**Background**

Metrology laboratories measure small movements with a laser interferometer. Its optical head sits beside the experiment on a cable. They need the controller unit: a mains bench instrument that powers the head, holds its temperature, counts its signals, shows the reflector's travel and passes results on. It often stands on a shelf near a sensitive optical table, with other instruments around it.

**Goals**

- One version for 110–120 V and 220–240 V mains, changed over from outside.
- Reading and everyday commands at the front, with a lamp there that shows when the laser is enabled.
- The laser runs only with a removable key.
- It must not stir the air or shake the table.
- Two people's hands are not needed: mass at most 6.5 kg. One user pulls it forward off a shelf, 100 N with each hand.
- It carries another unit of its kind on top.
- A technician opens it yearly for calibration with hand tools, without exposing mains terminals.

**Constraints**

- At most 400 mm wide, 160 mm high and 420 mm deep over everything that stands out, keys included, before cables are plugged in.
- Connections: IEC 60320 C14 mains; 12-contact push-pull plug from the head; four BNC signal outputs; two BNC displacement outputs whose shells are insulated from the rear panel; IEEE-488; RS-232 on a nine-pin D-sub.
- Indoors, 15–30 °C, wiped with alcohol.
- Electrical safety to IEC 61010-1; at most 0.1 Ω from the mains earth pin to the case.
- 100 units a year. This is a premium instrument, but tooling money must suit that volume.
- The maker has an instrument workshop with machining, sheet metal, fitting and electronics benches. Regular suppliers cover castings, plastics, extrusions, springs, boards, plating, painting and catalogue parts.

**Design reasoning**

**What the brief settles first**

Three things size this unit: the row of connections at the back, the heat that must leave without a fan, and two hands pulling 100 N each. At 6.5 kg, a second unit on top adds 64 N, or 16 N per foot.

**Width, height and what goes where**

1. *A 3U case, 63 HP wide.* The panels are 319.7 × 128.4 mm. A full 84 HP panel is about 427 mm wide and breaks the 400 mm limit. A 42 HP panel is about 213 mm. The rear parts side by side (port plate 20, bus socket 16.5, potentiometer 17, BNC pair 38, heat sink in its guard 73, mains module 52) already take 216.5 mm, with no room for plugs or fingers.

2. *One layer inside.* Two 100 × 120 mm cards and an 80 mm toroidal transformer stand side by side across the 320 mm between the walls. Stacked cards would fit a narrower case but would hide the lower one at calibration. A toroid has less stray field than a framed transformer, and its rim is 26 mm from the shield over the signal amplifiers.

3. *All cables, the mains switch and the laser key at the rear; display, six keys and laser lamp at the front.* This keeps the mains wiring on one side of the case, between inlet and transformer. The price is that the user reaches behind to switch on.

**A frame that takes the pull**

4. *Extruded side walls and rails, not a folded box.* A folded box needs no dies, but every handle and panel screw would need an added thread in thin sheet. Here the handle screws run lengthwise into ports in the 6063 walls. Each handle has two M4 screws, 34.5 mm from its middle, while its legs stand at 60 mm. If the foot levers on the wall at mid-height, each screw carries 50 × 60 / 34.5 = 87 N, and 87 / 8.8 mm² = 10 MPa. A pull at one leg doubles that to 20 MPa; stainless screws yield at 210 MPa or more. A year takes 53 m of wall profile and 128 m of rail.

5. *Two screws at each rail end, 16 mm apart.* One screw would let the rail turn. The panels, with four M2.5 screws each, then brace the frame. Those screws enter zinc-plated steel strips in the rail slots, because M2.5 threads in soft aluminium wear with repeated service.

6. *Cast handles, 50 mm out.* The finger opening is 108 × 23.5 mm. Hollows on the two faces of the grip are staggered, so the metal along the wave stays at least 4.9 mm thick, measured straight across. With 100 N at mid-span: 100 × 108 / 4 = 2,700 N·mm; 2,700 / (4.9 × 18² / 6) = 10 MPa. At a hexagon-key hole 3.5 mm of width is left, and 100 N there gives 1,600 / (3.5 × 18² / 6) = 8.5 MPa, or about 25 MPa at the hole's edge. Both are low for A356, which yields at about 80 MPa even as cast.

7. *Identical steel covers, top and bottom.* They are 1 mm thick and weigh about 0.8 kg each. Aluminium would save 0.5 kg each but has a third of the stiffness. The feet stand over ribs in the rails, so an aligned unit on top loads the frame and not the middle of the sheet.

**Heat without a fan**

8. *Six power devices on an outside heat sink.* They give off 0.8 + 0.5 + 0.5 + 1.4 + 7.3 = 10.5 W; only one transistor of the heating and cooling pair conducts at a time. A fan would stir the air, and vents would let dust in. The black sink has six fins, 21 mm deep and 75 mm tall, and with its base about 0.023 m² of surface. At 7 W/m²K and 35 K above the room it sheds 0.023 × 7 × 35 = 5.6 W. The rest must spread into the 2.5 mm rear panel that it bears on. Bare fins would be too hot to hold, 22 mm from the mains switch that the user reaches for, so a fixed guard of 1 mm stainless steel stands 6 mm off their tips. Its slots are 6 mm wide, and a 12 mm fingertip sinks only 6 − √(6² − 3²) = 0.8 mm into them. Stainless steel carries little of the panel's heat up the guard's two tabs.

9. *Devices reach the sink through a window in the panel.* Insulating pads and shoulder washers isolate their tabs. The supply board stands behind them on 8 mm spacers, with 7 mm holes for the screwdriver.

**Mains, earth and isolation**

10. *One bought module* holds the C14 inlet, two-pole switch, fuses and voltage selector. A soft PVC boot, held by a cable tie, encloses its tabs.

11. *Earth by wire and by bite.* The inlet has its own stud on the chassis. Each panel has an earth wire. Each cover has four screws with toothed washers on unpainted spots. The anodising is masked where the walls meet the chassis and rails, since those screws have no toothed washers.

12. *The two displacement outputs* use insulated jacks on a small plate of their own. The other four jacks sit on a 25 mm square, which leaves finger room round the plugs.

**How each family is made at 100 a year**

- Walls, rails: sawn from extruded profile, drilled and tapped as each needs, anodised. Screw ports are slit open, so no die needs a closed core.
- Heat sink: milled from 65 × 25 mm bar, drilled, tapped and anodised black. An extruded one would use only 7.5 m of profile a year, which is little for a die. The fins are parallel, so a 6 mm cutter clears each narrow gap.
- Chassis, covers, shield, heat sink guard: laser cut and folded, with relief at the corners.
- Panels and port plate: laser cut from 5052 sheet and anodised. The panels' small and press-fit holes are drilled.
- Handles: investment cast, then faced and drilled. A die-casting tool would not pay at 200 pieces.
- Rear trims: milled from bar. Knob: turned acetal, with milled flutes.
- Lacing bar and threaded strips: sawn, drilled and tapped bar.
- Label and front film: cut polyester.
- Boards: FR4, made and loaded as usual.
- Bought: connectors, mains module, key switch, display, push switches, transformer, power devices, feet and fasteners.

**Order of assembly**

1. Press the standoffs and nuts into the chassis, fit its earth studs and bolt down the transformer.
2. Screw on one wall, then rails and lacing bar. Slide in the threaded strips and close with the other wall.
3. Lower in the analog and digital boards.
4. Load the rear panel on the bench, the heat sink and its guard included. Screw the power devices down through the supply board and solder them last, so no lead is strained. Solder the looms, then fit the panel.
5. Thread the mains and earth wires through the boot, connect them and push the boot on. Plug in the signals and close the ties.
6. Load and fit the front panel.
7. Fit handles and trims. Set the laser current, then fit covers and feet.

**Check against the brief**

- Width 400 mm: met, 346 mm over the cover screws.
- Height 160 mm: met, 141 mm on its feet.
- Depth 420 mm: met, 365 mm (handles 50, case 280, hanging spare key 35).
- Mass 6.5 kg: met at an estimated 5.5 kg, to be weighed.
- 100 N per hand: met, at most about 25 MPa in the grip against 80, and 20 MPa in the screws against 210.
- Second unit on top: met when its feet line up with the rails. Set down off line, it rests on plain sheet, and that is met too: half its weight on one foot at mid-sheet gives 0.0147 × 32 × 234² / 19,200 = 1.3 mm of sag and about 70 MPa, against 140 for DC01.
- Both mains ranges, changed from outside: met by the selector. The two fuses in its drawer must be changed too, from T250 mA to T500 mA for the lower range.
- All listed connections: missed on one point. All are there, but the displacement outputs are not insulated from the panel; their shells reach it through the signal ground.
- Front reading, commands and laser lamp; removable key: met. The laser's feed runs through the key switch, and the key comes out only at off.
- No stirred air or shaking: there is no fan, but the warm air rising from the heat sink and the transformer's hum are to be tested beside a table.
- Calibration access: met; four screws free the top cover and the mains tabs stay in their boot.
- 15–30 °C: to be tested at full cooler load.
- Alcohol wiping: to be tested on film, label and paint.
- Earth path 0.1 Ω and IEC 61010-1: to be tested.
- Cost, and tooling to suit 100 a year: not costed; the two extrusion dies and the handles' casting tool have to be quoted.

**Weak spots that stay open**

Two changes are named here, an isolated ground for the displacement outputs and narrower key holes in the grips, and the model doesn't have them yet.

- The heat sink may reach about 65 °C in a 30 °C room, and its guard slows the air past the fins. The temperatures of the sink, the guard and the panel round them must be tested before release, with the guard on.
- The holes for the hexagon key through the handle grips leave about 0.5 mm of metal on the inner side at the front, which may break out. They must shrink from 4 to 3.2 mm: the 2.5 mm key, 2.9 mm over its corners, still passes, and 0.9 mm is left.
- The displacement outputs' shells share the signal ground, which the other four jacks join to the case. They are insulated at the panel, not fully isolated. Before release their output stages need an isolated ground of their own. How their data and their supply cross to it has to be worked out on the digital board, and that supply's noise must be tested.
- Replacing a power device means unsoldering it from the supply board.

design.py (build123d, millimetres) builds the pieces and their assembly, and ends with product, the parts list, where each made piece names the folder of its shop programs. Its other words: bodies: what moves as one, the first standing still; joins: how the copies of a body hold; joints: a tree, each at 0 in the pose drawn; after: joints that move first; holds_by: the pair that keeps a setting, or hand, or load; loose: taken away before the rest moves; flexible: thin and springy; order: each copy with the way it comes from, and how far; show: about six seconds of the product at work; comes_out: pulls right out; slack: loose by nature, but captive; along: threaded on before the wire is fixed; in_place: wound, tied or threaded where it sits; carries: the load of its use; yearly: how many are made in a year; spec: the ratings, loads, sizes and flows of such a product; harnesses: wires and cables with their ends, holds and runs, cut to length. Part 1 of 2:

FILE: design.py
"""Laser interferometer controller: a 3U x 63 HP bench case, its rear panel toward -y."""
from math import cos, radians, sin, tan

from build123d import *


# Case. Heights are counted from its middle; places on a panel are (x, height).
WIDTH, DEPTH, HEIGHT, INSIDE = 342, 280, 133, 320
FOOT_D, FOOT_H = 20, 8
FEET = [(x, y) for x in (-150, 150) for y in (25, DEPTH - 25)]
MID = FOOT_H + HEIGHT / 2
M3_CLEAR, M4_CLOSE, M4_CLEAR, M5_CLEAR, M3_PRESS, M4_PRESS = 3.4, 4.2, 4.5, 5.5, 4.2, 5.4
PANEL_W, PANEL_H, PANEL_T, PANEL_HOLE = 319.7, 128.4, 2.5, 2.7  # IEC 60297-3, 3U x 63 HP
SCREW_X, SCREW_Z = 157, 61.2
PANEL_SCREWS = [(x, z) for x in (-SCREW_X, SCREW_X) for z in (-SCREW_Z, SCREW_Z)]
TRIM_W, TRIM_IN, TRIM_OUT, CORNER_R = (WIDTH - INSIDE) / 2, 8, 2, 2.5
PORT_X, PORT_Z, HEAD_SEAT, HEAD_H = 6, 34.5, 8, 2.8
PORTS = [(PORT_X, -PORT_Z), (PORT_X, PORT_Z)]
PORT_D, PORT_SLIT, PORT_WALL, PORT_TAP = 3.3, 1.6, 2, 12  # screw ports for M4
COVER_W, COVER_T, COVER_L, COVER_END, COVER_RELIEF = 340, 1, DEPTH - 2 * TRIM_IN - 0.8, 10, 1.5
SKIRT_Z, TUCK, PLAY = 38.5, 6, 0.4  # each cover's skirts lap the side walls, and its ends turn down behind the rails' heads
FRAME_Z = HEIGHT / 2 - COVER_T
SIDE_L, WEB, BAND, LAP = DEPTH - 2 * TRIM_IN, 2.5, 2, 2.5
RAIL_D, RAIL_Z, LIP = COVER_END - PLAY, 57.3, 0.9
RAIL_WEB, RAIL_RIB, RAIL_PORT_Y = 2.4, 1.6, (15, 31)  # two screws at each end set a rail square
RAIL_PORTS = [(y, RAIL_Z + RAIL_WEB / 2) for y in RAIL_PORT_Y]
STRIP_L, STRIP_W, STRIP_T, STRIP_Y, STRIP_PLAY = 319.2, 5, 3, 4, 0.4
TIP_SLOT_W, TIP_SLOT_D = 3, 8.5  # room for the panel screws

# Handles
HANDLE_OUT, HANDLE_BEVEL, HANDLE_EDGE = 50, 5, 0.8
HAND_H, HAND_FROM, HAND_TO, HAND_R = 108, 8.5, 32, 2
STEP_W, STEP_OUT, TAPER = 0.6, 3, 3.5
WAVE_PITCH, WAVE_DEPTH = 16.6, 2.4
SEAT_OUT, SEAT_W, SEAT_X, KEY_HOLE = 4.5, 9, 5.3, 4
DIMPLE, DIMPLE_AT, DIMPLE_D = (6, 22), (60.5, 19), 1.5
INNER_FACE = Pos(STEP_W, 0, STEP_OUT) * Rot(0, TAPER, 0)

# Rear panel
PLATE_AT, PLATE, PLATE_T, PLATE_WINDOW = (-132, 0), (20, 75), 1.5, (16, 54)
PLATE_SCREWS, PLATE_JACKS = [(0, 32), (0, -32)], [(0, 19), (0, -19)]
BNC_AT = [(x, z) for z in (-17, -42) for x in (-43, -18)]
BNC_D, BNC_THREAD, BNC_FLAT, HOLE_PLAY = 9.6, 9.5, 4, 0.2  # IEC 61169-8, 3/8-32 UNEF
JACK_OUT, TAG_T, TAG_TIP, SHELL_PIN = 2, 0.5, (0, -8.25), (0, -2.6)
BUS_AT, BUS_WINDOW, BUS_LOCKS = (-104.3, -8.5), (15.5, 39), [(0, 23.4), (0, -23.4)]  # IEEE-488
SERIAL_AT, SERIAL_WINDOW, SERIAL_LOCKS = (-77.5, -20), (12, 18.5), [(0, 12.5), (0, -12.5)]  # DE-9, IEC 60807-3
SERIAL_PINS = [(-1.42, 2.77 * (2 - k)) for k in range(5)] + [(1.42, 2.77 * (1.5 - k)) for k in range(4)]  # pins 1 to 9
LOCK_HOLE, BUS_OUT, SERIAL_OUT = 3.2, 6, 3.7  # the screw locks end flush with their shells
KNOB_AT, POT_THREAD, SHAFT_D = (-76.5, 26), 7, 6
KNOB_D, KNOB_H, KNOB_GAP, KNOB_BORE, KNOB_RECESS = 16, 15, 1, (6.1, 12.5), (12.5, 3)
FLUTES, FLUTE_D, FLUTE_R, FLUTE_L = 32, 1.5, 8.4, 7
SET_D, SET_L, SET_Z = 2.5, 5, 5.5  # the knob's set screw, from below
DOT_AT, DOT_D, DOT_DEPTH = (4, 2), 2, 0.3
SENSOR_AT, SENSOR_THREAD, SENSOR_FLAT = (-15, 44), 11, 5
SENSOR_PINS = [(r * cos(radians(a)), r * sin(radians(a))) for r, first, step in ((3.1, 30, 40), (1.15, 90, 120)) for a in range(first, 360, step)]
SENSOR_KEYWAYS = {90: 2.2, 35: 1, 215: 1, 255: 1, 320: 1}  # angle: width; the plug enters one way only
CAP_AT, CAP_HOLE = (7.5, -17.5), 12.7
LOCK_AT, LOCK_THREAD, LOCK_FLATS = (120.5, 44), 19, 16
PLUG_OUT, KEY_OUT, KEY_EYE, RING_R, RING_WIRE, RING_SAG = 7, 26.5, 4, 8.5, 0.9, 1.48
INLET_AT, INLET_WINDOW, INLET_SCREWS = (120.5, -20), (28.5, 61.5), [(-20, 0), (20, 0)]
INLET_FLANGE, INLET_OUT, ROCKER_Z, ROCKER_OUT, C14_Z, DRAWER_Z = 3, 6, 18, 4.5, -2.5, -20
C14_DEPTH, C14_PINS = 17, [(-7, 2), (7, 2), (0, -2)]  # IEC 60320 C14
INLET_DEPTH, INLET_BACK, LOCK_BACK, BNC_BACK, POT_BACK, SENSOR_BACK, BUS_BACK, SERIAL_BACK = 32, 39, 31, 14, 14, 12, 12, 11
MAINS_TABS, EARTH_TAB = [(x, 12) for x in (-10.5, -3.5, 3.5, 10.5)], (0, -7)
BOOT_T, BOOT_GRIP, BOOT_FROM, BOOT_TO, BOOT_END, BOOT_NECK, BOOT_NECK_Z = 1, 0.04, 12, 60, 78, (16, 18), -2
INLET_BODY, INLET_BODY_R, BOOT_TIE_AT, BOOT_TIE = (28.1, 61.1), 2.5, 22, (3.6, 1)
LOCK_LUGS, POT_LUGS = [(3, 0), (-3, 0)], [(x, -11) for x in (-5, 0, 5)]
LABEL_AT, LABEL, FILM_T = (-107, -53), (75, 20), 0.25

# Heat sink, and the supply board behind it
SINK_AT, SINK_H, SINK_BASE, SINK_OUT = (56, 0), 75, 4, 25
FINS, FIN_T = (15.5, 23.5, 31.5), 2
GUARD, GUARD_OUT, GUARD_T, GUARD_GAP, GUARD_RELIEF = (73, 85), 32, 1, 3, 3  # keeps fingers off the fins
GUARD_SLOT, GUARD_SLOT_L, GUARD_PITCH, GUARD_END = 6, 32, (10, 36), (8, 28)
GUARD_TAB, GUARD_SCREWS = (12, 53.5), [(0, 49), (0, -49)]
SINK_SCREWS = [(x, z) for x in (-27.5, 27.5) for z in (-33, 33)]
DEVICES = {"Logic regulator": (-19.5, 14), "Minus regulator": (-19.5, 0), "Plus regulator": (-19.5, -16.5),
           "Laser regulator": (1.5, 26), "Cooling transistor": (1.5, -11), "Heating transistor": (1.5, -25)}
SINK_WINDOW, SINK_WINDOW_R = (49, 67), 6
PAD_T, TAB_T, BUSH_T, LEAD_REACH, PITCH = 0.2, 1.3, 1, 16, 2.54  # TO-220
THREE_LEADS = [(LEAD_REACH, k * PITCH) for k in (1, 0, -1)]
FIVE_LEADS = [(LEAD_REACH + 1.85 * (-1) ** k, 1.7 * (2 - k)) for k in range(5)]  # staggered
SPACER_L, SUPPLY_BOARD, DRIVER_HOLE = 8, (80, 100), 7  # each device's bush and screw go in through the board
BOARD_T, BOARD_R, BOARD_HOLE, LEAD_HOLE, LEAD_D = 1.6, 2, 3.2, 1.1, 0.9

# Front panel
WINDOW_AT, WINDOW = (67.5, -22), (77, 32.5)
LCD_SCREWS = [(x, z) for x in (-47, 47) for z in (-22, 22)]
LCD_SOCKET, LCD_SOCKET_H = (40, 0), 6
KEY_Z, KEY_PITCH, KEY_CAP, KEY_GAP, KEY_TRAVEL = -28.5, 17.4, (12.3, 18.7), 0.5, 0.8
KEYS = [(first - k * KEY_PITCH, KEY_Z) for first in (-29.5, -84) for k in range(3)]
LAMP_AT, LAMP_HOLE, FILM_MARGIN = (-15, KEY_Z), 5.6, 0.15
KEY_LEADS, LAMP_LEADS = [(0, 2 * PITCH), (0, -2 * PITCH)], [(0, -PITCH / 2), (0, PITCH / 2)]
STANDOFF_L, PANEL_BOARD_AT, PANEL_BOARD = 10, (-67, -21), (126, 60)
PANEL_BOARD_SCREWS = [(x, KEY_Z + z) for x in (-110, -74, -30) for z in (-17, 17)]

# Chassis; places on it are (x, y)
CHASSIS_Z, CHASSIS_L, CHASSIS_T, FLANGE_H, FLANGE_Z = -56, 204, 1.5, 16, -47.5
STIFFENER_H, CHASSIS_RELIEF = 9, 4  # its long edges are folded down
FLANGE_SCREWS = (52, DEPTH / 2, DEPTH - 52)
ANALOG_AT, DIGITAL_AT, CARD = (12, 165), (-102, 165), (100, 120)
CARD_SCREWS = [(-44, -42), (0, -42), (44, -42), (-44, 54), (44, 54)]
SHIELD_AT, SHIELD, SHIELD_H, SHIELD_T, SHIELD_FOOT, SHIELD_RELIEF = (8, -14), (52, 36), 10, 0.5, (6, 1), 1.5
TOROID_AT, TOROID_D, TOROID_H, MAT_T, DISH_T = (112, 175), 80, 33, 1.5, 1.2
TOROID_BORE, TOROID_R, DISH_D, DISH_DEPTH, BOLT_L = 24, 6, 70, 7, 40

# Cable ties go through two holes of a bar across the case (x), or two slots of the chassis (x, y)
BAR_W, BAR_Y, BAR_Z, TIE_OFF, TIE_HOLE, TIE_SLOT, TIE_SPAN = 8, 55, 48, 2.5, 3.5, (2.5, 5), 6.5
BAR_TIES = {"FINE_OUT": -132, "Contrast": -70, "Detectors": -15, "Head": -2, "Key": 103}
DECK_TIES = {"COARSE_OUT": (-132, 62), "Serial": (-70, 62), "SIN_OUT": (-50, 62), "SIN_TTL": (-37, 58), "COS_TTL": (-20, 58), "COS_OUT": (-7, 62),
             "Power": (47, 58), "Secondary": (76, 90), "Primary": (115, 108)}

# Earthing: the inlet has a stud of its own, each panel a wire, and each cover four screws with toothed washers
CHASSIS_STUDS, REAR_STUD, FRONT_STUD = [(144, 120), (-146, 70), (146, 215)], (-122, -48), (146, -15)
STUD_D, STUD_L, WASHER_T, NUT_H, LUG_T = 4, 12, 0.5, 3.2, 0.8
PILLAR_Y, PILLAR_Z, PILLAR_L, SKIRT_HOLE = 123, 49, 6, 4  # from the middle of a side

# Middles of the boards' sockets, each on its own board
SUPPLY_SOCKETS = {"J1": (-33, 0), "J2": (9, -44), "J3": (-30, 44)}
ANALOG_SOCKETS = {"J1": (35, -54), "J2": (21, -36.5), "J3": (-34, -54), "J4": (-14, -54), "J5": (-44, -54), "J6": (-24, -54), "J7": (-41, 25), "J8": (6, -54)}
DIGITAL_SOCKETS = {"J1": (41, 25), "J2": (0, 52), "J3": (-2, -53), "J4": (27, -54), "J5": (41, -54), "J6": (-32, -54), "J7": (-42, -54)}
PANEL_SOCKETS = {"J1": (DIGITAL_AT[0], 1), "J2": (-12, -5)}

# What the plugs carry, in pin order
SECONDARY_NETS, KEY_NETS, SERIAL_NETS, CONTRAST_NETS = "AC_A GND GND AC_B", "RAW_POS KEYED", "TXD RXD GND", "GND CONTRAST +5V"
POWER_NETS = "+12V GND -12V +5V LASER_5V GND TEC_DRIVE TEC"
DETECTOR_NETS, HEAD_NETS = "PD_SIN PD_COS PD_REF_SIN PD_REF_COS BIAS GND", "NTC GND LASER_5V CATHODE COOLER GND"  # sensor contacts 1 to 6, and 7 to 12
LINK_NETS = "+5V +5V GND SCL GND SDA GND ENABLE GND LASER_5V NTC GND COS_COUNT GND SIN_COUNT GND REF_COS REF_SIN GND COS GND SIN GND GND +12V -12V"
PANEL_NETS = "GND KEY6 KEY5 KEY4 KEY3 KEY2 LCD_DATA KEY1 LCD_CLOCK LCD_SELECT GND CONTRAST LASER_5V +5V"
LCD_NETS = "GND +5V CONTRAST LCD_SELECT LCD_DATA LCD_CLOCK"
BUS_NETS = "DIO1 DIO5 DIO2 DIO6 DIO3 DIO7 DIO4 DIO8 EOI REN DAV GND NRFD GND NDAC GND IFC GND SRQ GND ATN GND GND GND"
JACK_NETS = {"J3": "SIN_OUT", "J4": "COS_OUT", "J5": "SIN_TTL", "J6": "COS_TTL"}
PORT_NETS = {"J6": "FINE_OUT", "J7": "COARSE_OUT"}

CUT = Mode.SUBTRACT
CORNER = (Align.MIN, Align.MIN)


def about(centre, places):
    return [(centre[0] + x, centre[1] + y) for x, y in places]


CARD_POSTS = about(ANALOG_AT, CARD_SCREWS) + about(DIGITAL_AT, CARD_SCREWS)
FRONT_POSTS = about(WINDOW_AT, LCD_SCREWS) + PANEL_BOARD_SCREWS
REAR_NUTS = about(PLATE_AT, PLATE_SCREWS) + about(INLET_AT, INLET_SCREWS) + about(SINK_AT, GUARD_SCREWS)
REAR_DRILLED = {PANEL_HOLE: PANEL_SCREWS, LOCK_HOLE: about(BUS_AT, BUS_LOCKS) + about(SERIAL_AT, SERIAL_LOCKS), M3_PRESS: REAR_NUTS, STUD_D: [REAR_STUD]}
FRONT_DRILLED = {PANEL_HOLE: PANEL_SCREWS, M3_PRESS: FRONT_POSTS, STUD_D: [FRONT_STUD]}
RAIL_HOLES = [(up * z, end * (DEPTH / 2 - y)) for up in (1, -1) for end in (1, -1) for y, z in RAIL_PORTS]
PILLAR_HOLES = [(z, y) for z in (PILLAR_Z, -PILLAR_Z) for y in (PILLAR_Y, -PILLAR_Y)]
SIDE_DRILLED = [(M4_CLOSE, RAIL_HOLES), (M3_PRESS, PILLAR_HOLES), (M4_CLEAR, [(FLANGE_Z, y - DEPTH / 2) for y in FLANGE_SCREWS]),
                (M4_CLEAR, [(BAR_Z, end * (DEPTH / 2 - BAR_Y)) for end in (1, -1)])]
BAR_HOLES = [(x + side * TIE_SPAN / 2, 0) for name, x in BAR_TIES.items() for side in (-1, 1) if name != "Key"]  # the key's wires lie along the bar
DRIVER_AT = [(-x, z) for x, z in DEVICES.values()]
DEVICE_LEADS = {name: [(-x - u, z + v) for u, v in (FIVE_LEADS if name == "Logic regulator" else THREE_LEADS)] for name, (x, z) in DEVICES.items()}


def rod(d, z0, z1, at=((0, 0),), mode=Mode.ADD):
    with Locations(*[(x, y, (z0 + z1) / 2) for x, y in at]):
        Cylinder(d / 2, z1 - z0, mode=mode)


def block(length, width, z0, z1, at=((0, 0),), mode=Mode.ADD):
    with Locations(*[(x, y, (z0 + z1) / 2) for x, y in at]):
        Box(length, width, z1 - z0, mode=mode)


def prism(outline, z0, z1, mode=Mode.ADD):
    extrude(Pos(0, 0, z0) * outline, z1 - z0, dir=(0, 0, 1), mode=mode)


def patch(x0, x1, y0, y1, mode=Mode.ADD):
    with Locations((x0, y0)):
        Rectangle(x1 - x0, y1 - y0, align=CORNER, mode=mode)


def hexagon(across):
    with BuildSketch() as s:
        RegularPolygon(across / 2, 6, major_radius=False)
    return s.sketch


def dee(width, length, r, angle=10):
    """An upright connector shell, its long side toward -x."""
    with BuildSketch() as s:
        Trapezoid(length, width, 90 - angle, rotation=-90)
        fillet(s.vertices(), r)
    return s.sketch


def flatted(d, left, right, play=0):
    """A bush, or its hole, with flats against turning."""
    with BuildSketch() as s:
        Circle((d + play) / 2)
        patch(-left - play / 2, right + play / 2, -d, d, Mode.INTERSECT)
    return s.sketch


# Made pieces

def side_section():
    boss = SKIRT_Z - PLAY - PORT_Z
    face = (COVER_W - INSIDE) / 2
    lap = face - COVER_T - PLAY
    with BuildSketch() as s:
        patch(0, WEB, PORT_Z, FRAME_Z)
        patch(lap - BAND, lap, PORT_Z, SKIRT_Z + LAP)
        patch(0, face, PORT_Z - boss, PORT_Z + boss)
        patch(face - BAND, face, 0, PORT_Z)
        mirror(about=Plane.XZ)
        fillet(s.vertices(), 0.4)
        with Locations(*PORTS):
            Circle(PORT_D / 2, mode=CUT)
        patch(PORT_X - PORT_SLIT / 2, PORT_X + PORT_SLIT / 2, -PORT_Z, PORT_Z, CUT)
    return s.sketch


def make_side_wall():
    with BuildPart() as p:
        extrude(side_section(), SIDE_L / 2, both=True)
        with Locations(Plane.XY.offset(SIDE_L / 2), Plane.XY.offset(-SIDE_L / 2)), Locations(*PORTS):
            Cylinder(2, 2 * PORT_TAP, mode=CUT)
        for d, places in SIDE_DRILLED:
            with Locations(Plane.YZ), Locations(*places):
                Hole(d / 2)
    return p.part


def rail_section():
    rib = sum(RAIL_PORT_Y) / 2
    slot = (STRIP_W + STRIP_PLAY) / 2
    with BuildSketch() as s:
        patch(0, RAIL_D, FRAME_Z - LIP, FRAME_Z)
        patch(PANEL_T, RAIL_D, RAIL_Z, FRAME_Z)
        patch(PANEL_T, RAIL_PORT_Y[1], RAIL_Z, RAIL_Z + RAIL_WEB)
        patch(rib - RAIL_RIB / 2, rib + RAIL_RIB / 2, RAIL_Z, FRAME_Z)  # carries the cover
        fillet(s.vertices().filter_by(lambda v: v.X < PANEL_T or v.Y > FRAME_Z - LIP / 2), 0.4)
        with Locations(*RAIL_PORTS):
            Circle(PORT_D / 2 + PORT_WALL)
            Circle(PORT_D / 2, mode=CUT)
            patch(-PORT_SLIT / 2, PORT_SLIT / 2, -2 * PORT_D, 0, CUT)
        patch(STRIP_Y, STRIP_Y + STRIP_T + STRIP_PLAY, SCREW_Z - slot, SCREW_Z + slot, CUT)
        patch(0, TIP_SLOT_D, SCREW_Z - TIP_SLOT_W / 2, SCREW_Z + TIP_SLOT_W / 2, CUT)
    return s.sketch


def make_rail():
    with BuildPart() as p:
        extrude(Plane.YZ * rail_section(), INSIDE / 2, both=True)
        with Locations(Plane.YZ.offset(INSIDE / 2), Plane.YZ.offset(-INSIDE / 2)), Locations(*RAIL_PORTS):
            Cylinder(2, 2 * PORT_TAP, mode=CUT)
    return p.part


def make_lacing_bar():
    with BuildPart() as p:
        Box(INSIDE, BAR_W, BAR_W)
        with Locations(*BAR_HOLES):
            Hole(TIE_HOLE / 2)
        with Locations(Plane.YZ.offset(INSIDE / 2), Plane.YZ.offset(-INSIDE / 2)):
            Cylinder(2, 2 * PORT_TAP, mode=CUT)
    return p.part


def make_threaded_strip():
    with BuildPart() as p:
        block(STRIP_L, STRIP_W, -STRIP_T, 0)
        with Locations((-SCREW_X, 0), (SCREW_X, 0)):
            Hole(2.5 / 2)
    return p.part


def make_cover():
    span = DEPTH - 2 * COVER_END
    with BuildPart() as p:
        with BuildSketch(Plane.XZ):
            RectangleRounded(COVER_W, HEIGHT, CORNER_R)
            offset(amount=-COVER_T, mode=CUT)
            patch(-COVER_W, COVER_W, SKIRT_Z, HEIGHT, Mode.INTERSECT)
        extrude(amount=COVER_L / 2, both=True)
        block(INSIDE + COVER_RELIEF, 2 * (CORNER_R + COVER_T), 0, HEIGHT, [(0, span / 2), (0, -span / 2)], CUT)
        with BuildSketch(Plane.YZ):
            RectangleRounded(span, HEIGHT, CORNER_R)
            offset(amount=-COVER_T, mode=CUT)
            patch(-span, span, HEIGHT / 2 - TUCK, HEIGHT, Mode.INTERSECT)
        extrude(amount=(INSIDE - COVER_RELIEF) / 2, both=True)
        with Locations(Plane.YZ), Locations(*[(y, z) for z, y in PILLAR_HOLES[:2]]):
            Hole(SKIRT_HOLE / 2)
    return p.part


def make_trim():
    with BuildPart() as p:
        with BuildSketch(Plane.XY.offset(-TRIM_IN)) as s:
            patch(0, TRIM_W, -HEIGHT / 2, HEIGHT / 2)
            fillet(s.vertices().group_by(Axis.X)[-1], CORNER_R)
        extrude(amount=TRIM_IN + TRIM_OUT)
        with Locations(Plane.XY.offset(TRIM_OUT)), Locations(*PORTS):
            CounterBoreHole(M4_CLEAR / 2, HEAD_SEAT / 2, HEAD_H)
    return p.part


def wave(hollows):
    """A row of finger hollows, sunk toward +x."""
    level = WAVE_DEPTH / 2 + 0.1
    turns = [(level, (k - hollows + 0.5) * WAVE_PITCH / 2) for k in range(2 * hollows)]
    with BuildSketch() as s:
        with BuildLine():
            arcs = [SagittaArc(a, b, -WAVE_DEPTH / 2 * (-1) ** k) for k, (a, b) in enumerate(zip(turns, turns[1:]))]
            out = arcs[-1] @ 1 + (arcs[-1] % 1) * WAVE_PITCH / 4
            Polyline(turns[-1], out, (out.X, -out.Y), turns[0])
        make_face()
    return s.sketch


def handle_casting():
    top = HEIGHT / 2
    half = [(top, -TRIM_IN), (top, HAND_TO), (top - HANDLE_BEVEL, HANDLE_OUT)]
    past_base = Pos(0, 0, (HAND_FROM + HAND_TO) / 2)
    with BuildPart() as p:
        with BuildSketch(Plane.YZ) as s:
            Polygon(*half, *[(-y, z) for y, z in half[::-1]], align=None)
            fillet(s.vertices().filter_by_position(Axis.Y, 0, HANDLE_OUT), CORNER_R + 0.5)
            with Locations((0, (HAND_FROM + HAND_TO) / 2)):
                RectangleRounded(HAND_H, HAND_TO - HAND_FROM, HAND_R, mode=CUT)
        extrude(amount=TRIM_W)
        split(bisect_by=Plane(INNER_FACE * Plane.YZ.location))
        extrude(INNER_FACE * past_base * wave(4), HANDLE_OUT, dir=Plane(INNER_FACE).z_dir, mode=CUT)
        extrude(Pos(TRIM_W, 0) * Rot(0, 0, 180) * past_base * wave(3), HANDLE_OUT, dir=(0, 0, 1), mode=CUT)
        flanks = [e for f in p.faces() if abs(f.normal_at().X) > 0.5 for e in f.edges()]
        fillet([e for e in flanks if flanks.count(e) == 1 and e.center().Z > 0], HANDLE_EDGE)
        with BuildSketch(Plane.XY.offset(-TRIM_IN)):
            patch(0, TRIM_W / 2, -top, top)
        extrude(amount=TRIM_IN + STEP_OUT)
        split(bisect_by=Plane.YZ)
        with BuildSketch(Plane.XY.offset(SEAT_OUT)):
            with Locations((0, PORT_Z), (0, -PORT_Z)):
                SlotCenterToCenter(2 * SEAT_X, SEAT_W)
        extrude(amount=HAND_FROM, mode=CUT)
        with BuildSketch(Plane(INNER_FACE * Plane.YZ.location)):
            with Locations(DIMPLE_AT, (-DIMPLE_AT[0], DIMPLE_AT[1])):
                RectangleRounded(*DIMPLE, 1.5)
        extrude(amount=DIMPLE_D, taper=20, mode=CUT)
    return p.part


def make_handle():
    with BuildPart() as p:
        add(handle_casting())
        rod(M4_CLEAR, -TRIM_IN, HAND_FROM, PORTS, CUT)
        rod(KEY_HOLE, HAND_FROM, HANDLE_OUT, PORTS, CUT)  # the hexagon key reaches the screws through the grip
    return p.part


def rear_panel_blank():
    with BuildSketch() as s:
        Rectangle(PANEL_W, PANEL_H)
        for at, size in ((PLATE_AT, PLATE_WINDOW), (BUS_AT, BUS_WINDOW), (SERIAL_AT, SERIAL_WINDOW), (INLET_AT, INLET_WINDOW)):
            with Locations(at):
                RectangleRounded(*size, 0.5, mode=CUT)
        with Locations(SINK_AT):
            RectangleRounded(*SINK_WINDOW, SINK_WINDOW_R, mode=CUT)
        for at, d in ((KNOB_AT, POT_THREAD + HOLE_PLAY), (CAP_AT, CAP_HOLE)):
            with Locations(at):
                Circle(d / 2, mode=CUT)
        with Locations(*about(SINK_AT, SINK_SCREWS)):
            Circle(M3_CLEAR / 2, mode=CUT)
        for places, hole in ((BNC_AT, BNC_HOLE), ([SENSOR_AT], SENSOR_HOLE), ([LOCK_AT], KEY_SWITCH_HOLE)):
            with Locations(*places):
                add(hole, mode=CUT)
    return s.sketch


BNC_HOLE = flatted(BNC_THREAD, BNC_FLAT, BNC_THREAD, HOLE_PLAY)
SENSOR_HOLE = flatted(SENSOR_THREAD, SENSOR_FLAT, SENSOR_FLAT, HOLE_PLAY)
KEY_SWITCH_HOLE = flatted(LOCK_THREAD, LOCK_FLATS / 2, LOCK_FLATS / 2, HOLE_PLAY)


def panel(blank, drilled):
    with BuildPart() as p:
        prism(blank, 0, PANEL_T)
        for d, places in drilled.items():
            with Locations(*places):
                Hole(d / 2)
    return p.part


def make_rear_panel():
    return panel(rear_panel_blank(), REAR_DRILLED)


def front_panel_blank(margin=0):
    with BuildSketch() as s:
        Rectangle(PANEL_W, PANEL_H)
        with Locations(WINDOW_AT):
            RectangleRounded(*WINDOW, 0.5, mode=CUT)
        with Locations(*KEYS):
            RectangleRounded(*[size + 2 * (KEY_GAP + margin) for size in KEY_CAP], 0.5, mode=CUT)
        with Locations(LAMP_AT):
            Circle(LAMP_HOLE / 2 + margin, mode=CUT)
    return s.sketch


def make_front_panel():
    return panel(front_panel_blank(), FRONT_DRILLED)


def make_front_film():
    with BuildPart() as p:
        prism(front_panel_blank(FILM_MARGIN), 0, FILM_T)
        with Locations(*PANEL_SCREWS):
            Hole(PANEL_HOLE / 2)
    return p.part


def make_label():
    with BuildPart() as p:
        block(*LABEL, 0, FILM_T)
    return p.part


def make_port_plate():
    with BuildPart() as p:
        with BuildSketch():
            RectangleRounded(*PLATE, 0.5)
            with Locations(*PLATE_JACKS):
                add(BNC_HOLE, mode=CUT)
            with Locations(*PLATE_SCREWS):
                Circle(M3_CLEAR / 2, mode=CUT)
        extrude(amount=PLATE_T)
    return p.part


def sink_section():
    edge = FINS[-1] + FIN_T / 2
    with BuildSketch() as s:
        patch(-edge, edge, 0, SINK_BASE)
        with Locations(*[(side * x, SINK_BASE) for x in FINS for side in (-1, 1)]):
            Rectangle(FIN_T, SINK_OUT - SINK_BASE, align=(Align.CENTER, Align.MIN))
        fillet([v for v in s.vertices().group_by(Axis.Y)[1] if abs(v.X) < FINS[-1]], 0.8)
        fillet(s.vertices().group_by(Axis.Y)[-1], 0.6)
    return s.sketch


def make_heat_sink():
    with BuildPart() as p:
        extrude(Plane.XZ * sink_section(), SINK_H / 2, both=True)
        with Locations(*SINK_SCREWS, *DEVICES.values()):
            Hole(3 / 2)
    return p.part


def make_sink_guard():
    """A folded cage with open corners; a tab at each end is screwed to the panel."""
    tab_w, tab_end = GUARD_TAB
    reach = tab_end - GUARD[1] / 2 + GUARD_T
    with BuildPart() as p:
        for plane, (span, wall) in ((Plane.XZ, GUARD), (Plane.YZ, GUARD[::-1])):
            with BuildSketch(plane):
                RectangleRounded(span, 2 * GUARD_OUT, 2 * GUARD_T)
                offset(amount=-GUARD_T, mode=CUT)
                patch(-span, span, GUARD_GAP, GUARD_OUT, Mode.INTERSECT)
            extrude(amount=wall / 2 - GUARD_RELIEF, both=True)
        for side in (-1, 1):
            with BuildSketch(Plane.YZ):
                with Locations((side * tab_end, GUARD_GAP)):
                    RectangleRounded(2 * reach, 2 * GUARD_GAP, 2 * GUARD_T)
                offset(amount=-GUARD_T, mode=CUT)
                patch(-tab_end, tab_end, 0, GUARD_GAP, Mode.INTERSECT)
            extrude(amount=tab_w / 2, both=True)
        with GridLocations(*GUARD_PITCH, 6, 2):
            block(GUARD_SLOT, GUARD_SLOT_L, GUARD_OUT - GUARD_T, GUARD_OUT, mode=CUT)
        with GridLocations(GUARD_PITCH[0], 0, 6, 1):
            block(GUARD_SLOT, 2 * GUARD[1], *GUARD_END, mode=CUT)  # lets the air in below and out above
        rod(M3_CLEAR, 0, GUARD_T, GUARD_SCREWS, CUT)
    return p.part


def make_knob():
    with BuildPart() as p:
        rod(KNOB_D, 0, KNOB_H)
        for d, depth in (KNOB_BORE, KNOB_RECESS):
            rod(d, 0, depth, mode=CUT)
        with PolarLocations(FLUTE_R, FLUTES):
            rod(FLUTE_D, KNOB_H - FLUTE_L, KNOB_H, mode=CUT)
        rod(DOT_D, KNOB_H - DOT_DEPTH, KNOB_H, [DOT_AT], CUT)
        with Locations(Plane.XZ):
            rod(SET_D, 0, KNOB_D, [(0, SET_Z)], CUT)
    return p.part


def tie_slots():
    with BuildSketch() as s, Locations(*DECK_TIES.values()), GridLocations(TIE_SPAN, 0, 2, 1):
        RectangleRounded(*TIE_SLOT, 1)
    return s.sketch


def make_chassis():
    with BuildPart() as p:
        with BuildSketch(Plane.XZ.offset(-DEPTH / 2)):
            RectangleRounded(INSIDE, 2 * FLANGE_H, 2 * CHASSIS_T, align=(Align.CENTER, Align.MIN))
            offset(amount=-CHASSIS_T, mode=CUT)
            Rectangle(INSIDE, 2 * FLANGE_H, mode=Mode.INTERSECT)
        extrude(amount=CHASSIS_L / 2 - CHASSIS_RELIEF, both=True)
        with BuildSketch(Plane.YZ), Locations((DEPTH / 2, CHASSIS_T)):
            RectangleRounded(CHASSIS_L, 2 * STIFFENER_H, 2 * CHASSIS_T, align=(Align.CENTER, Align.MAX))
            offset(amount=-CHASSIS_T, mode=CUT)
            Rectangle(CHASSIS_L, 2 * STIFFENER_H, mode=Mode.INTERSECT)
        extrude(amount=INSIDE / 2 - CHASSIS_RELIEF, both=True)
        prism(tie_slots(), 0, CHASSIS_T, CUT)
        for d, places in ((M3_PRESS, CARD_POSTS), (M5_CLEAR, [TOROID_AT]), (STUD_D, CHASSIS_STUDS)):
            with Locations(*places):
                Hole(d / 2)
        with Locations(Plane.YZ), Locations(*[(y, FLANGE_Z - CHASSIS_Z) for y in FLANGE_SCREWS]):
            Hole(M4_PRESS / 2)
    return p.part


def make_shield():
    """A folded can with open corners; a foot on each wall is soldered to the board."""
    with BuildPart() as p:
        for plane, (span, wall) in ((Plane.XZ, SHIELD), (Plane.YZ, SHIELD[::-1])):
            with BuildSketch(plane):
                RectangleRounded(span, 2 * SHIELD_H, 2 * SHIELD_T)
                offset(amount=-SHIELD_T, mode=CUT)
                patch(-span, span, SHIELD_FOOT[1], SHIELD_H, Mode.INTERSECT)
            extrude(amount=wall / 2 - SHIELD_RELIEF, both=True)
            with BuildSketch(plane), GridLocations(span - SHIELD_T, 0, 2, 1):
                Rectangle(SHIELD_T, SHIELD_FOOT[1], align=(Align.CENTER, Align.MIN))
            extrude(amount=SHIELD_FOOT[0] / 2, both=True)
    return p.part


def board(size, screws, leads=(), centre=(0, 0)):
    with BuildPart() as p:
        with BuildSketch(), Locations(centre):
            RectangleRounded(*size, BOARD_R)
        extrude(amount=BOARD_T)
        rod(BOARD_HOLE, 0, BOARD_T, screws, CUT)
        for row in leads:
            rod(LEAD_HOLE, 0, BOARD_T, row, CUT)
    return p.part


def make_supply_board():
    with BuildPart() as p:
        add(board(SUPPLY_BOARD, SINK_SCREWS, DEVICE_LEADS.values()))
        rod(DRIVER_HOLE, 0, BOARD_T, DRIVER_AT, CUT)
    return p.part


def make_analog_board():
    return board(CARD, CARD_SCREWS)


def make_digital_board():
    return board(CARD, CARD_SCREWS)


def make_panel_board():
    return board(PANEL_BOARD, PANEL_BOARD_SCREWS, [about(LAMP_AT, LAMP_LEADS), *[about(at, KEY_LEADS) for at in KEYS]], PANEL_BOARD_AT)


# Bought parts. Those on a panel have z = 0 on its outer face and +z outward.

def make_screw(d, length, head_d, head_h, head, socket=0):
    with BuildPart() as p:
        top = 0 if head == "countersunk" else head_h
        if head == "countersunk":
            Cone(d / 2, head_d / 2, head_h, align=(Align.CENTER, Align.CENTER, Align.MAX))
        else:
            rod(head_d, 0, head_h)
            fillet(p.edges().sort_by(Axis.Z)[-1], 0.3 if head == "cap" else 0.7 * head_h)
        rod(d, -length, 0)
        if socket:
            prism(hexagon(socket), top - 0.7 * head_h, top, CUT)
        elif head == "slotted":
            block(head_d, 0.8, top / 2, top, mode=CUT)
        else:
            with PolarLocations(0, 2, angular_range=180):
                block(d, d / 4, top - 0.6 * head_h, top, mode=CUT)
    return p.part


def make_set_screw():
    with BuildPart() as p:
        rod(SET_D, -SET_L, 0)
        chamfer(p.edges().sort_by(Axis.Z)[0], 0.3)
        prism(hexagon(1.3), -2, 0, CUT)
    return p.part


def make_bolt():
    with BuildPart() as p:
        prism(hexagon(8), 0, 3.5)
        rod(5, -BOLT_L, 0)
    return p.part


def make_nut(d, across, height):
    with BuildPart() as p:
        prism(hexagon(across), 0, height)
        Hole(d / 2)
    return p.part


def make_round(bore, *steps):
    """Washers, bushes and studs: steps of (diameter, from, to)."""
    with BuildPart() as p:
        for step in steps:
            rod(*step)
        if bore:
            Hole(bore / 2)
    return p.part


def make_pillar(d, across, height, stud):
    with BuildPart() as p:
        prism(hexagon(across), 0, height)
        rod(d, -stud, 0)
        rod(d, height / 5, height, mode=CUT)
    return p.part


def make_foot():
    with BuildPart() as p:
        Cone(0.42 * FOOT_D, FOOT_D / 2, FOOT_H, align=(Align.CENTER, Align.CENTER, Align.MAX))
    return p.part


def make_bnc_jack(insulated=False):
    with BuildPart() as p:
        rod(BNC_D, 1, 13)
        with Locations(Plane.XZ):
            rod(1.95, -5.5, 5.5, [(0, 8.75)])  # bayonet lugs
        if insulated:
            rod(6, -11, 1)
            block(1.5, 0.5, -BNC_BACK, -11, [SHELL_PIN])
        else:
            rod(12.7, 0, 1.5)
            rod(11, 1.5, 2.4)  # leaves 10.6 for the plug's sleeve
            prism(flatted(BNC_THREAD, BNC_FLAT, BNC_THREAD), -9, 0)
        rod(8.35, 4.5, 13, mode=CUT)
        rod(4, -11, 4.5, mode=CUT)
    return p.part


def make_bnc_insert():
    with BuildPart() as p:
        rod(4.7, 4.5, 9.7)
        rod(4, -11, 4.5)
        rod(1.8, -BNC_BACK, -11)
        rod(1.4, 4.7, 9.7, mode=CUT)
    return p.part


def make_bnc_collar():
    with BuildPart() as p:
        rod(12.7, 0, 2.5)
        rod(BNC_D, 1.5, 2.5, mode=CUT)
        prism(flatted(BNC_THREAD, BNC_FLAT, BNC_THREAD), -8, 0)
        Hole(3)
    return p.part


def make_solder_tag():
    with BuildPart() as p:
        rod(13, 0, TAG_T)
        block(3, 3, 0, TAG_T, [(0, -7)])
        block(3, 0.5, 0, BNC_BACK - PANEL_T, [TAG_TIP])
        Hole((BNC_THREAD + HOLE_PLAY) / 2)
    return p.part


def socket_shell(flange, shell, insert, out, locks, thread):
    with BuildPart() as p:
        block(*flange, -PANEL_T - 1, -PANEL_T)
        rod(5.5, -PANEL_T - 4, -PANEL_T, locks)
        prism(shell, -PANEL_T - 5, out)
        prism(insert, -PANEL_T - 5, out, CUT)
        rod(thread, -PANEL_T - 4, 0, locks, CUT)
    return p.part


def make_bus_socket():
    return socket_shell((16.5, 55), dee(11.8, 37.5, 3.4), dee(9.8, 35, 2.4), BUS_OUT, BUS_LOCKS, 3)


def make_bus_insert():
    with BuildPart() as p:
        prism(dee(9.8, 35, 2.4), -7.5, 5.8)
        block(9, 38, -BUS_BACK, -7.5)
        block(4.6, 28.5, -2, 6, mode=CUT)
        with GridLocations(4, 2.16, 2, 12):
            block(0.8, 1, -2, 5)
    return p.part


def make_bus_lock():
    with BuildPart() as p:
        prism(hexagon(7), 0, 2.5)
        rod(6.9, 2.5, BUS_OUT)
        rod(3, -7, 0)
        rod(3.5, 1, BUS_OUT, mode=CUT)  # M3.5
        block(1, 7, BUS_OUT - 1, BUS_OUT, mode=CUT)
    return p.part


def make_serial_socket():
    return socket_shell((12.5, 30.8), dee(7.9, 17.2, 2.4), dee(7.1, 16.2, 2), SERIAL_OUT, SERIAL_LOCKS, 2.85)


def make_serial_insert():
    with BuildPart() as p:
        prism(dee(7.1, 16.2, 2), -8, 3.8)
        rod(1.4, -1, 4, SERIAL_PINS, CUT)
        rod(1.4, -SERIAL_BACK, -8, SERIAL_PINS)
    return p.part


def make_sensor_socket():
    with BuildPart() as p:
        rod(14, 0, 2.5)
        chamfer(p.edges().sort_by(Axis.Z)[-1], 0.7)
        rod(SENSOR_THREAD, 0, 7.5)
        prism(flatted(SENSOR_THREAD, SENSOR_FLAT, SENSOR_FLAT), -9, 0)
        rod(9.8, 1, 7.5, mode=CUT)
        for angle, width in SENSOR_KEYWAYS.items():
            with PolarLocations(4.9, 1, angle):
                block(0.6, width, 2, 7.5, mode=CUT)
        rod(9.2, -5, -3, mode=CUT)
        Hole(4.3)
    return p.part


def make_sensor_insert():
    with BuildPart() as p:
        rod(8.6, -9, 6)
        rod(9.2, -5, -3)
        rod(0.9, 2, 6, SENSOR_PINS, CUT)
        rod(0.9, -SENSOR_BACK, -9, SENSOR_PINS)
    return p.part


def make_potentiometer():
    with BuildPart() as p:
        rod(17, -11.5, -PANEL_T - WASHER_T)
        rod(POT_THREAD, -PANEL_T - WASHER_T, 3.5)
        block(15, 8, -6, -4, [(0, -8)])
        block(2, 0.5, -POT_BACK, -6, POT_LUGS)
        rod(5, -8, 3.5, mode=CUT)
    return p.part


def make_blanking_cap():
    with BuildPart() as p:
        with BuildSketch(Plane.XZ):
            with BuildLine():
                r = CAP_HOLE / 2
                Polyline((0, 1.8), (0, 0), (r - 0.5, 0), (r - 0.5, -5), (r - 0.2, -5), (r + 0.35, -3), (r - 0.05, -PANEL_T), (r - 0.05, 0), (7.7, 0), (7.7, 0.4))
                TangentArc((0, 1.8), (7.7, 0.4), tangent=(1, 0))
            make_face()
        revolve(axis=Axis.Z)
        with PolarLocations(r, 8):
            block(3, 2, -5, 0, mode=CUT)
    return p.part


def make_key_switch():
    with BuildPart() as p:
        rod(22.5, 0, 4)
        chamfer(p.edges().sort_by(Axis.Z)[-1], 2)
        prism(flatted(LOCK_THREAD, LOCK_FLATS / 2, LOCK_FLATS / 2), -16, 0)
        rod(15.5, -26, -16)
        block(0.5, 2.8, -LOCK_BACK, -26, LOCK_LUGS)
        rod(15.2, 2, 4, mode=CUT)
        rod(11, -14, 2, mode=CUT)
    return p.part


def make_lock_plug():
    with BuildPart() as p:
        rod(10.9, -14, 2)
        rod(14.6, 2, 4)
        with BuildSketch(Plane.XY.offset(4)):
            Polygon((-5.5, 4), (-1.5, -6.8), (1.5, -6.8), (5.5, 4), align=None)  # pointer
        extrude(amount=PLUG_OUT - 4)
        block(2.1, 5.1, -8, PLUG_OUT, mode=CUT)
    return p.part


def make_key():
    """The eye lies on the origin, the blade points to -z."""
    shoulder = PLUG_OUT - KEY_OUT
    with BuildPart() as p:
        with BuildSketch(Plane.YZ) as s:
            half = [(3.3, shoulder), (3.3, -16), (8.5, -13), (8.5, 0), (5, 1), (4, 4.5)]
            Polygon(*half, *[(-y, z) for y, z in half[::-1]], align=None)
            fillet(s.vertices().filter_by_position(Axis.Y, -17, 6), 2)
            patch(-2.5, 2.5, shoulder - 13, shoulder)
            with Locations(*[(3, shoulder - z) for z in (3, 6.5, 10, 13)]):
                RegularPolygon(1.7, 4, mode=CUT)
            Circle(KEY_EYE / 2, mode=CUT)
        extrude(amount=1, both=True)
    return p.part


def make_key_ring():
    with BuildPart() as p:
        Torus(RING_R, RING_WIRE / 2)
    return p.part


def make_mains_module():
    with BuildPart() as p:
        with BuildSketch() as s:
            Polygon((26, 0), (15, 33.5), (-15, 33.5), (-26, 0), (-15, -33), (15, -33), align=None)
            fillet(s.vertices(), 4)
        extrude(amount=INLET_FLANGE)
        with Locations(Plane.XY.offset(INLET_FLANGE)), Locations(*INLET_SCREWS):
            CounterSinkHole(M3_CLEAR / 2, 6.3 / 2, counter_sink_angle=90)
        with BuildSketch(Plane.XY.offset(-INLET_DEPTH)):
            RectangleRounded(*INLET_BODY, INLET_BODY_R)
        extrude(amount=INLET_DEPTH + INLET_OUT)
        with BuildSketch(Plane.XY.offset(INLET_OUT)) as s:
            with Locations((0, C14_Z)):
                Rectangle(24.5, 16.5)
            chamfer(s.vertices().group_by(Axis.Y)[0], 4.5)
            fillet(s.vertices(), 2)
        extrude(amount=-C14_DEPTH, mode=CUT)
        block(24.6, 21, 5, INLET_OUT, [(0, ROCKER_Z)], CUT)
        block(23.6, 20, 5, 6.5, [(0, ROCKER_Z)])
        block(20, 14.6, -3, 6.5, [(0, ROCKER_Z)], CUT)
        block(25, 16, 4, INLET_OUT, [(0, DRAWER_Z)], CUT)
        block(22, 13, -20, 4, [(0, DRAWER_Z)], CUT)
        block(0.8, 4.8, -INLET_BACK, -INLET_DEPTH, [*MAINS_TABS, EARTH_TAB])
    return p.part


def make_mains_boot():
    """Threaded on the mains wires and pushed over the module's back, it shuts in the tabs."""
    with BuildPart() as p:
        for wall, mode in ((BOOT_T, Mode.ADD), (-BOOT_GRIP, CUT)):
            for depth, (w, h), up in ((BOOT_FROM, INLET_BODY, 0), (BOOT_TO, INLET_BODY, 0), (BOOT_END, BOOT_NECK, BOOT_NECK_Z)):
                with BuildSketch(Plane.XY.offset(-depth)), Locations((0, up)):
                    RectangleRounded(w + 2 * wall, h + 2 * wall, INLET_BODY_R + wall)
            loft(ruled=True, mode=mode)
    return p.part


def make_boot_tie():
    width, thickness = BOOT_TIE
    with BuildPart() as p:
        with BuildSketch(Plane.XY.offset(-BOOT_TIE_AT)):
            patch(-2.5, 2.5, 0, INLET_BODY[1] / 2 + BOOT_T + 4.5)  # head
            for wall, mode in ((BOOT_T + thickness, Mode.ADD), (BOOT_T, CUT)):
                RectangleRounded(*[size + 2 * wall for size in INLET_BODY], INLET_BODY_R + wall, mode=mode)
        extrude(amount=-width)
    return p.part


def make_inlet_pin(length):
    with BuildPart() as p:
        block(2, 4, 0, length)
        chamfer(p.edges().group_by(Axis.Z)[-1], 0.6)
    return p.part


def make_rocker():
    """Its pivot is the x axis."""
    with BuildPart() as p:
        with BuildSketch(Plane.YZ):
            with BuildLine():
                Polyline((-6.8, 2.8), (-6.8, 0), (-4, -4), (4, -4), (6.8, 0), (5.6, 5.4))
                SagittaArc((5.6, 5.4), (-6.8, 2.8), 0.6)
            make_face()
        extrude(amount=9.95, both=True)
    return p.part


def make_fuse_drawer():
    with BuildPart() as p:
        block(24.2, 15.2, 4, INLET_OUT)
        block(21.9, 12.9, -20, 4)
        block(6, 1.5, 5, INLET_OUT, [(0, 7)], CUT)
    return p.part


def make_power_device(leads):
    """TO-220, its hole on the origin and its leads bent up to the board."""
    with BuildPart() as p:
        block(15.6, 10, 0, TAB_T, [(5, 0)])
        block(9.2, 10, 0, 4.5, [(8.2, 0)])
        Hole(1.9)
        for x, y in leads:
            block(6, 0.7, 2.4, 2.9, [(x - 3, y)])
        rod(LEAD_D, 2.3, 13, leads)
    return p.part


def make_thermal_pad():
    with BuildPart() as p:
        block(18, 13, 0, PAD_T, [(5, 0)])
        Hole(1.55)
    return p.part


def make_transformer():
    with BuildPart() as p:
        rod(TOROID_D, 0, TOROID_H)
        Hole(TOROID_BORE / 2)
        fillet(p.edges().filter_by(GeomType.CIRCLE), TOROID_R)
    return p.part


def make_dished(low, high):
    """A layer over the toroid, whose 45 degree cone centres the bore."""
    def face(up):
        mouth = TOROID_BORE / 2 + TOROID_R - (TOROID_R + up) * tan(radians(22.5))
        return [(DISH_D / 2, up), (mouth, up), (mouth - DISH_DEPTH, up - DISH_DEPTH), (M5_CLEAR / 2, up - DISH_DEPTH)]

    with BuildPart() as p:
        with BuildSketch(Plane.XZ):
            Polygon(*face(high), *face(low)[::-1], align=None)
        revolve(axis=Axis.Z)
    return p.part


def make_display():
    back = -STANDOFF_L - BOARD_T
    with BuildPart() as p:
        block(102, 52, back, -STANDOFF_L)
        block(86, 41, -STANDOFF_L, -PANEL_T - 0.5)
        block(4.5, 14, back - LCD_SOCKET_H, back, [LCD_SOCKET])
        rod(BOARD_HOLE, back, 0, LCD_SCREWS, CUT)
    return p.part


def make_push_switch():
    with BuildPart() as p:
        block(12, 17, -STANDOFF_L, -5)
        rod(LEAD_D, -STANDOFF_L - 3, -STANDOFF_L, KEY_LEADS)
        block(6.1, 6.1, -9, -5, mode=CUT)
    return p.part


def make_push_cap():
    with BuildPart() as p:
        block(*KEY_CAP, KEY_TRAVEL - 5, 2.5)
        fillet(p.edges().filter_by_position(Axis.Z, -2, 3), 0.5)
        block(6, 6, -8, KEY_TRAVEL - 5)
    return p.part


def make_lamp():
    with BuildPart() as p:
        rod(5, -3.5, 1.6)
        with Locations((0, 0, 1.6)):
            Sphere(2.5)
        rod(5.8, -4.5, -3.5)
        rod(LEAD_D, -STANDOFF_L - 3, -4.5, LAMP_LEADS)
    return p.part


# Places

def spot(x, y, z):
    return [x, y, MID + z]


def aft(at, y=0):
    """A place on a panel, with the part's z toward the rear."""
    return Plane(spot(at[0], y, at[1]), (1, 0, 0), (0, -1, 0)).location


def fore(at, y=DEPTH):
    """A place on a panel, with the part's z toward the front."""
    return Plane(spot(at[0], y, at[1]), (-1, 0, 0), (0, 1, 0)).location


def deck(at, up=0):
    """A place over the underside of the chassis."""
    return Pos(*spot(*at, CHASSIS_Z + up))


def flank(x, y, z, way):
    return Plane(spot(x, y, z), (0, 1, 0), (way, 0, 0)).location


def copies(name, last, first=1):
    return [f"{name}-{k}" for k in range(first, last + 1)]


FLIP, SIDES, WALL_X = Rot(0, 0, 180), (1, -1), INSIDE / 2
RAILS = [Pos(0, y, MID) * Rot(0, 0, turn) * Rot(0, roll, 0) for y, turn in ((0, 0), (DEPTH, 180)) for roll in (0, 180)]
USER_AT, SINK_POSTS = about(PLATE_AT, PLATE_JACKS), about(SINK_AT, SINK_SCREWS)
DEVICE_AT = dict(zip(DEVICES, about(SINK_AT, DEVICES.values())))
ROCKER_AT, DRAWER_AT, *INLET_PINS = about(INLET_AT, [(0, ROCKER_Z), (0, DRAWER_Z), *about((0, C14_Z), C14_PINS)])
RING_AT, SPARE_AT = about(LOCK_AT, [(0, -k * (RING_SAG + RING_R)) for k in (1, 2)])

SUPPLY_Y, TOROID_TOP, LUG_UP = PANEL_T + SPACER_L, CHASSIS_T + MAT_T + TOROID_H, WASHER_T + NUT_H
STUDS = [*[deck(at) for at in CHASSIS_STUDS], fore(REAR_STUD, 0), aft(FRONT_STUD, DEPTH)]
STUD_SEATS = [stud * Pos(0, 0, sheet) for stud, sheet in zip(STUDS, [CHASSIS_T] * 3 + [PANEL_T] * 2)]
PILLARS = [flank(s * (WALL_X + WEB), DEPTH / 2 + y, z, s) for s in SIDES for z, y in PILLAR_HOLES]
SKIRT_UP = WASHER_T + PILLAR_L + COVER_T

if __name__ == "__main__":
    side_wall, rail, strip, cover, trim, handle = make_side_wall(), make_rail(), make_threaded_strip(), make_cover(), make_trim(), make_handle()
    rail_screw, chassis_screw = (make_screw(4, length, 7.6, 2.2, "button", 2.5) for length in (12, 8))
    trim_screw, handle_screw = (make_screw(4, length, 7, HEAD_H, "cap", 2.5) for length in (16, 20))
    cover_screw, board_screw, device_screw = (make_screw(3, length, 5.6, 2.4, "pan") for length in (5, 6, 8))
    panel_screw, plate_screw = make_screw(2.5, 8, 5, 2.1, "pan"), make_screw(3, 6, 5.6, 1.8, "slotted")
    inlet_screw = make_screw(3, 8, 6.3, 1.65, "countersunk")
    standoff, spacer = make_round(3, (M3_PRESS, 0, STANDOFF_L)), make_pillar(3, 5.5, SPACER_L, 8)
    panel_nut, chassis_nut = make_round(3, (M3_PRESS, -0.9, 0), (6.3, 0, 1.5)), make_round(4, (M4_PRESS, -0.9, 0), (7.9, 0, 2))
    stud, earth_nut, pillar = make_round(0, (STUD_D, 0, STUD_L)), make_nut(STUD_D, 7, NUT_H), make_pillar(3, 5.5, PILLAR_L, 6)
    earth_washer, cover_washer = make_round(4.3, (8, 0, WASHER_T)), make_round(3.2, (6, 0, WASHER_T))
    jack, port_jack, jack_insert, collar = make_bnc_jack(), make_bnc_jack(True), make_bnc_insert(), make_bnc_collar()
    jack_nut, tag = make_nut(BNC_THREAD, 12.7, 2.3), make_solder_tag()
    bus_lock, serial_lock, live_pin = make_bus_lock(), make_pillar(2.85, 4.75, SERIAL_OUT, 7), make_inlet_pin(12)
    device, pad, bush = make_power_device(THREE_LEADS), make_thermal_pad(), make_round(3.05, (3.7, -1.2, 0), (6, 0, BUSH_T))
    key, push_switch, push_cap, foot = make_key(), make_push_switch(), make_push_cap(), make_foot()
    assembly = Compound(children=[
        deck((0, 0)) * make_chassis(),  # Chassis-1
        aft((WALL_X, 0), DEPTH / 2) * side_wall,  # Side wall-1
        fore((-WALL_X, 0), DEPTH / 2) * side_wall,  # Side wall-2
        *[place * rail for place in RAILS],  # Rail
        *[place * Pos(0, STRIP_Y, SCREW_Z) * Rot(90, 0, 0) * strip for place in RAILS],  # Threaded strip
        *[flank(s * (WALL_X + WEB), DEPTH / 2 + y, z, s) * rail_screw for s in SIDES for z, y in RAIL_HOLES],  # Rail screw
        Pos(*spot(0, BAR_Y, BAR_Z)) * make_lacing_bar(),  # Lacing bar-1
        *[flank(s * (WALL_X + WEB), BAR_Y, BAR_Z, s) * rail_screw for s in SIDES],  # Bar screw
        *[flank(s * (WALL_X + WEB), y, FLANGE_Z, s) * chassis_screw for s in SIDES for y in FLANGE_SCREWS],  # Chassis screw
        *[flank(s * (WALL_X - CHASSIS_T), y, FLANGE_Z, -s) * chassis_nut for s in SIDES for y in FLANGE_SCREWS],  # Chassis nut
        *[Pos(0, DEPTH / 2, MID) * Rot(0, roll, 0) * cover for roll in (0, 180)],  # Cover
        *[place * Pos(0, 0, -WEB) * Rot(180, 0, 0) * panel_nut for place in PILLARS],  # Wall nut
        *[place * Pos(0, 0, up) * cover_washer for up in (0, SKIRT_UP) for place in PILLARS],  # Cover washer
        *[place * Pos(0, 0, WASHER_T) * pillar for place in PILLARS],  # Cover pillar
        *[place * Pos(0, 0, SKIRT_UP + WASHER_T) * cover_screw for place in PILLARS],  # Cover screw
        *[Pos(x, y, FOOT_H) * foot for x, y in FEET],  # Foot
        aft((WALL_X, 0)) * trim,  # Trim-1
        aft((-WALL_X, 0)) * FLIP * trim,  # Trim-2
        *[aft((s * (WALL_X + x), z), HEAD_H - TRIM_OUT) * trim_screw for s in SIDES for x, z in PORTS],  # Trim screw
        fore((WALL_X, 0)) * FLIP * handle,  # Handle-1
        fore((-WALL_X, 0)) * handle,  # Handle-2
        *[fore((s * (WALL_X + x), z), DEPTH + SEAT_OUT) * handle_screw for s in SIDES for x, z in PORTS],  # Handle screw
        aft((0, 0), PANEL_T) * make_rear_panel(),  # Rear panel-1
        *[aft(at) * panel_screw for at in PANEL_SCREWS],  # Panel screw
        *[fore(at, PANEL_T) * panel_nut for at in REAR_NUTS],  # Panel nut
        aft(LABEL_AT) * make_label(),  # Label-1
        aft(PLATE_AT) * make_port_plate(),  # Port plate-1
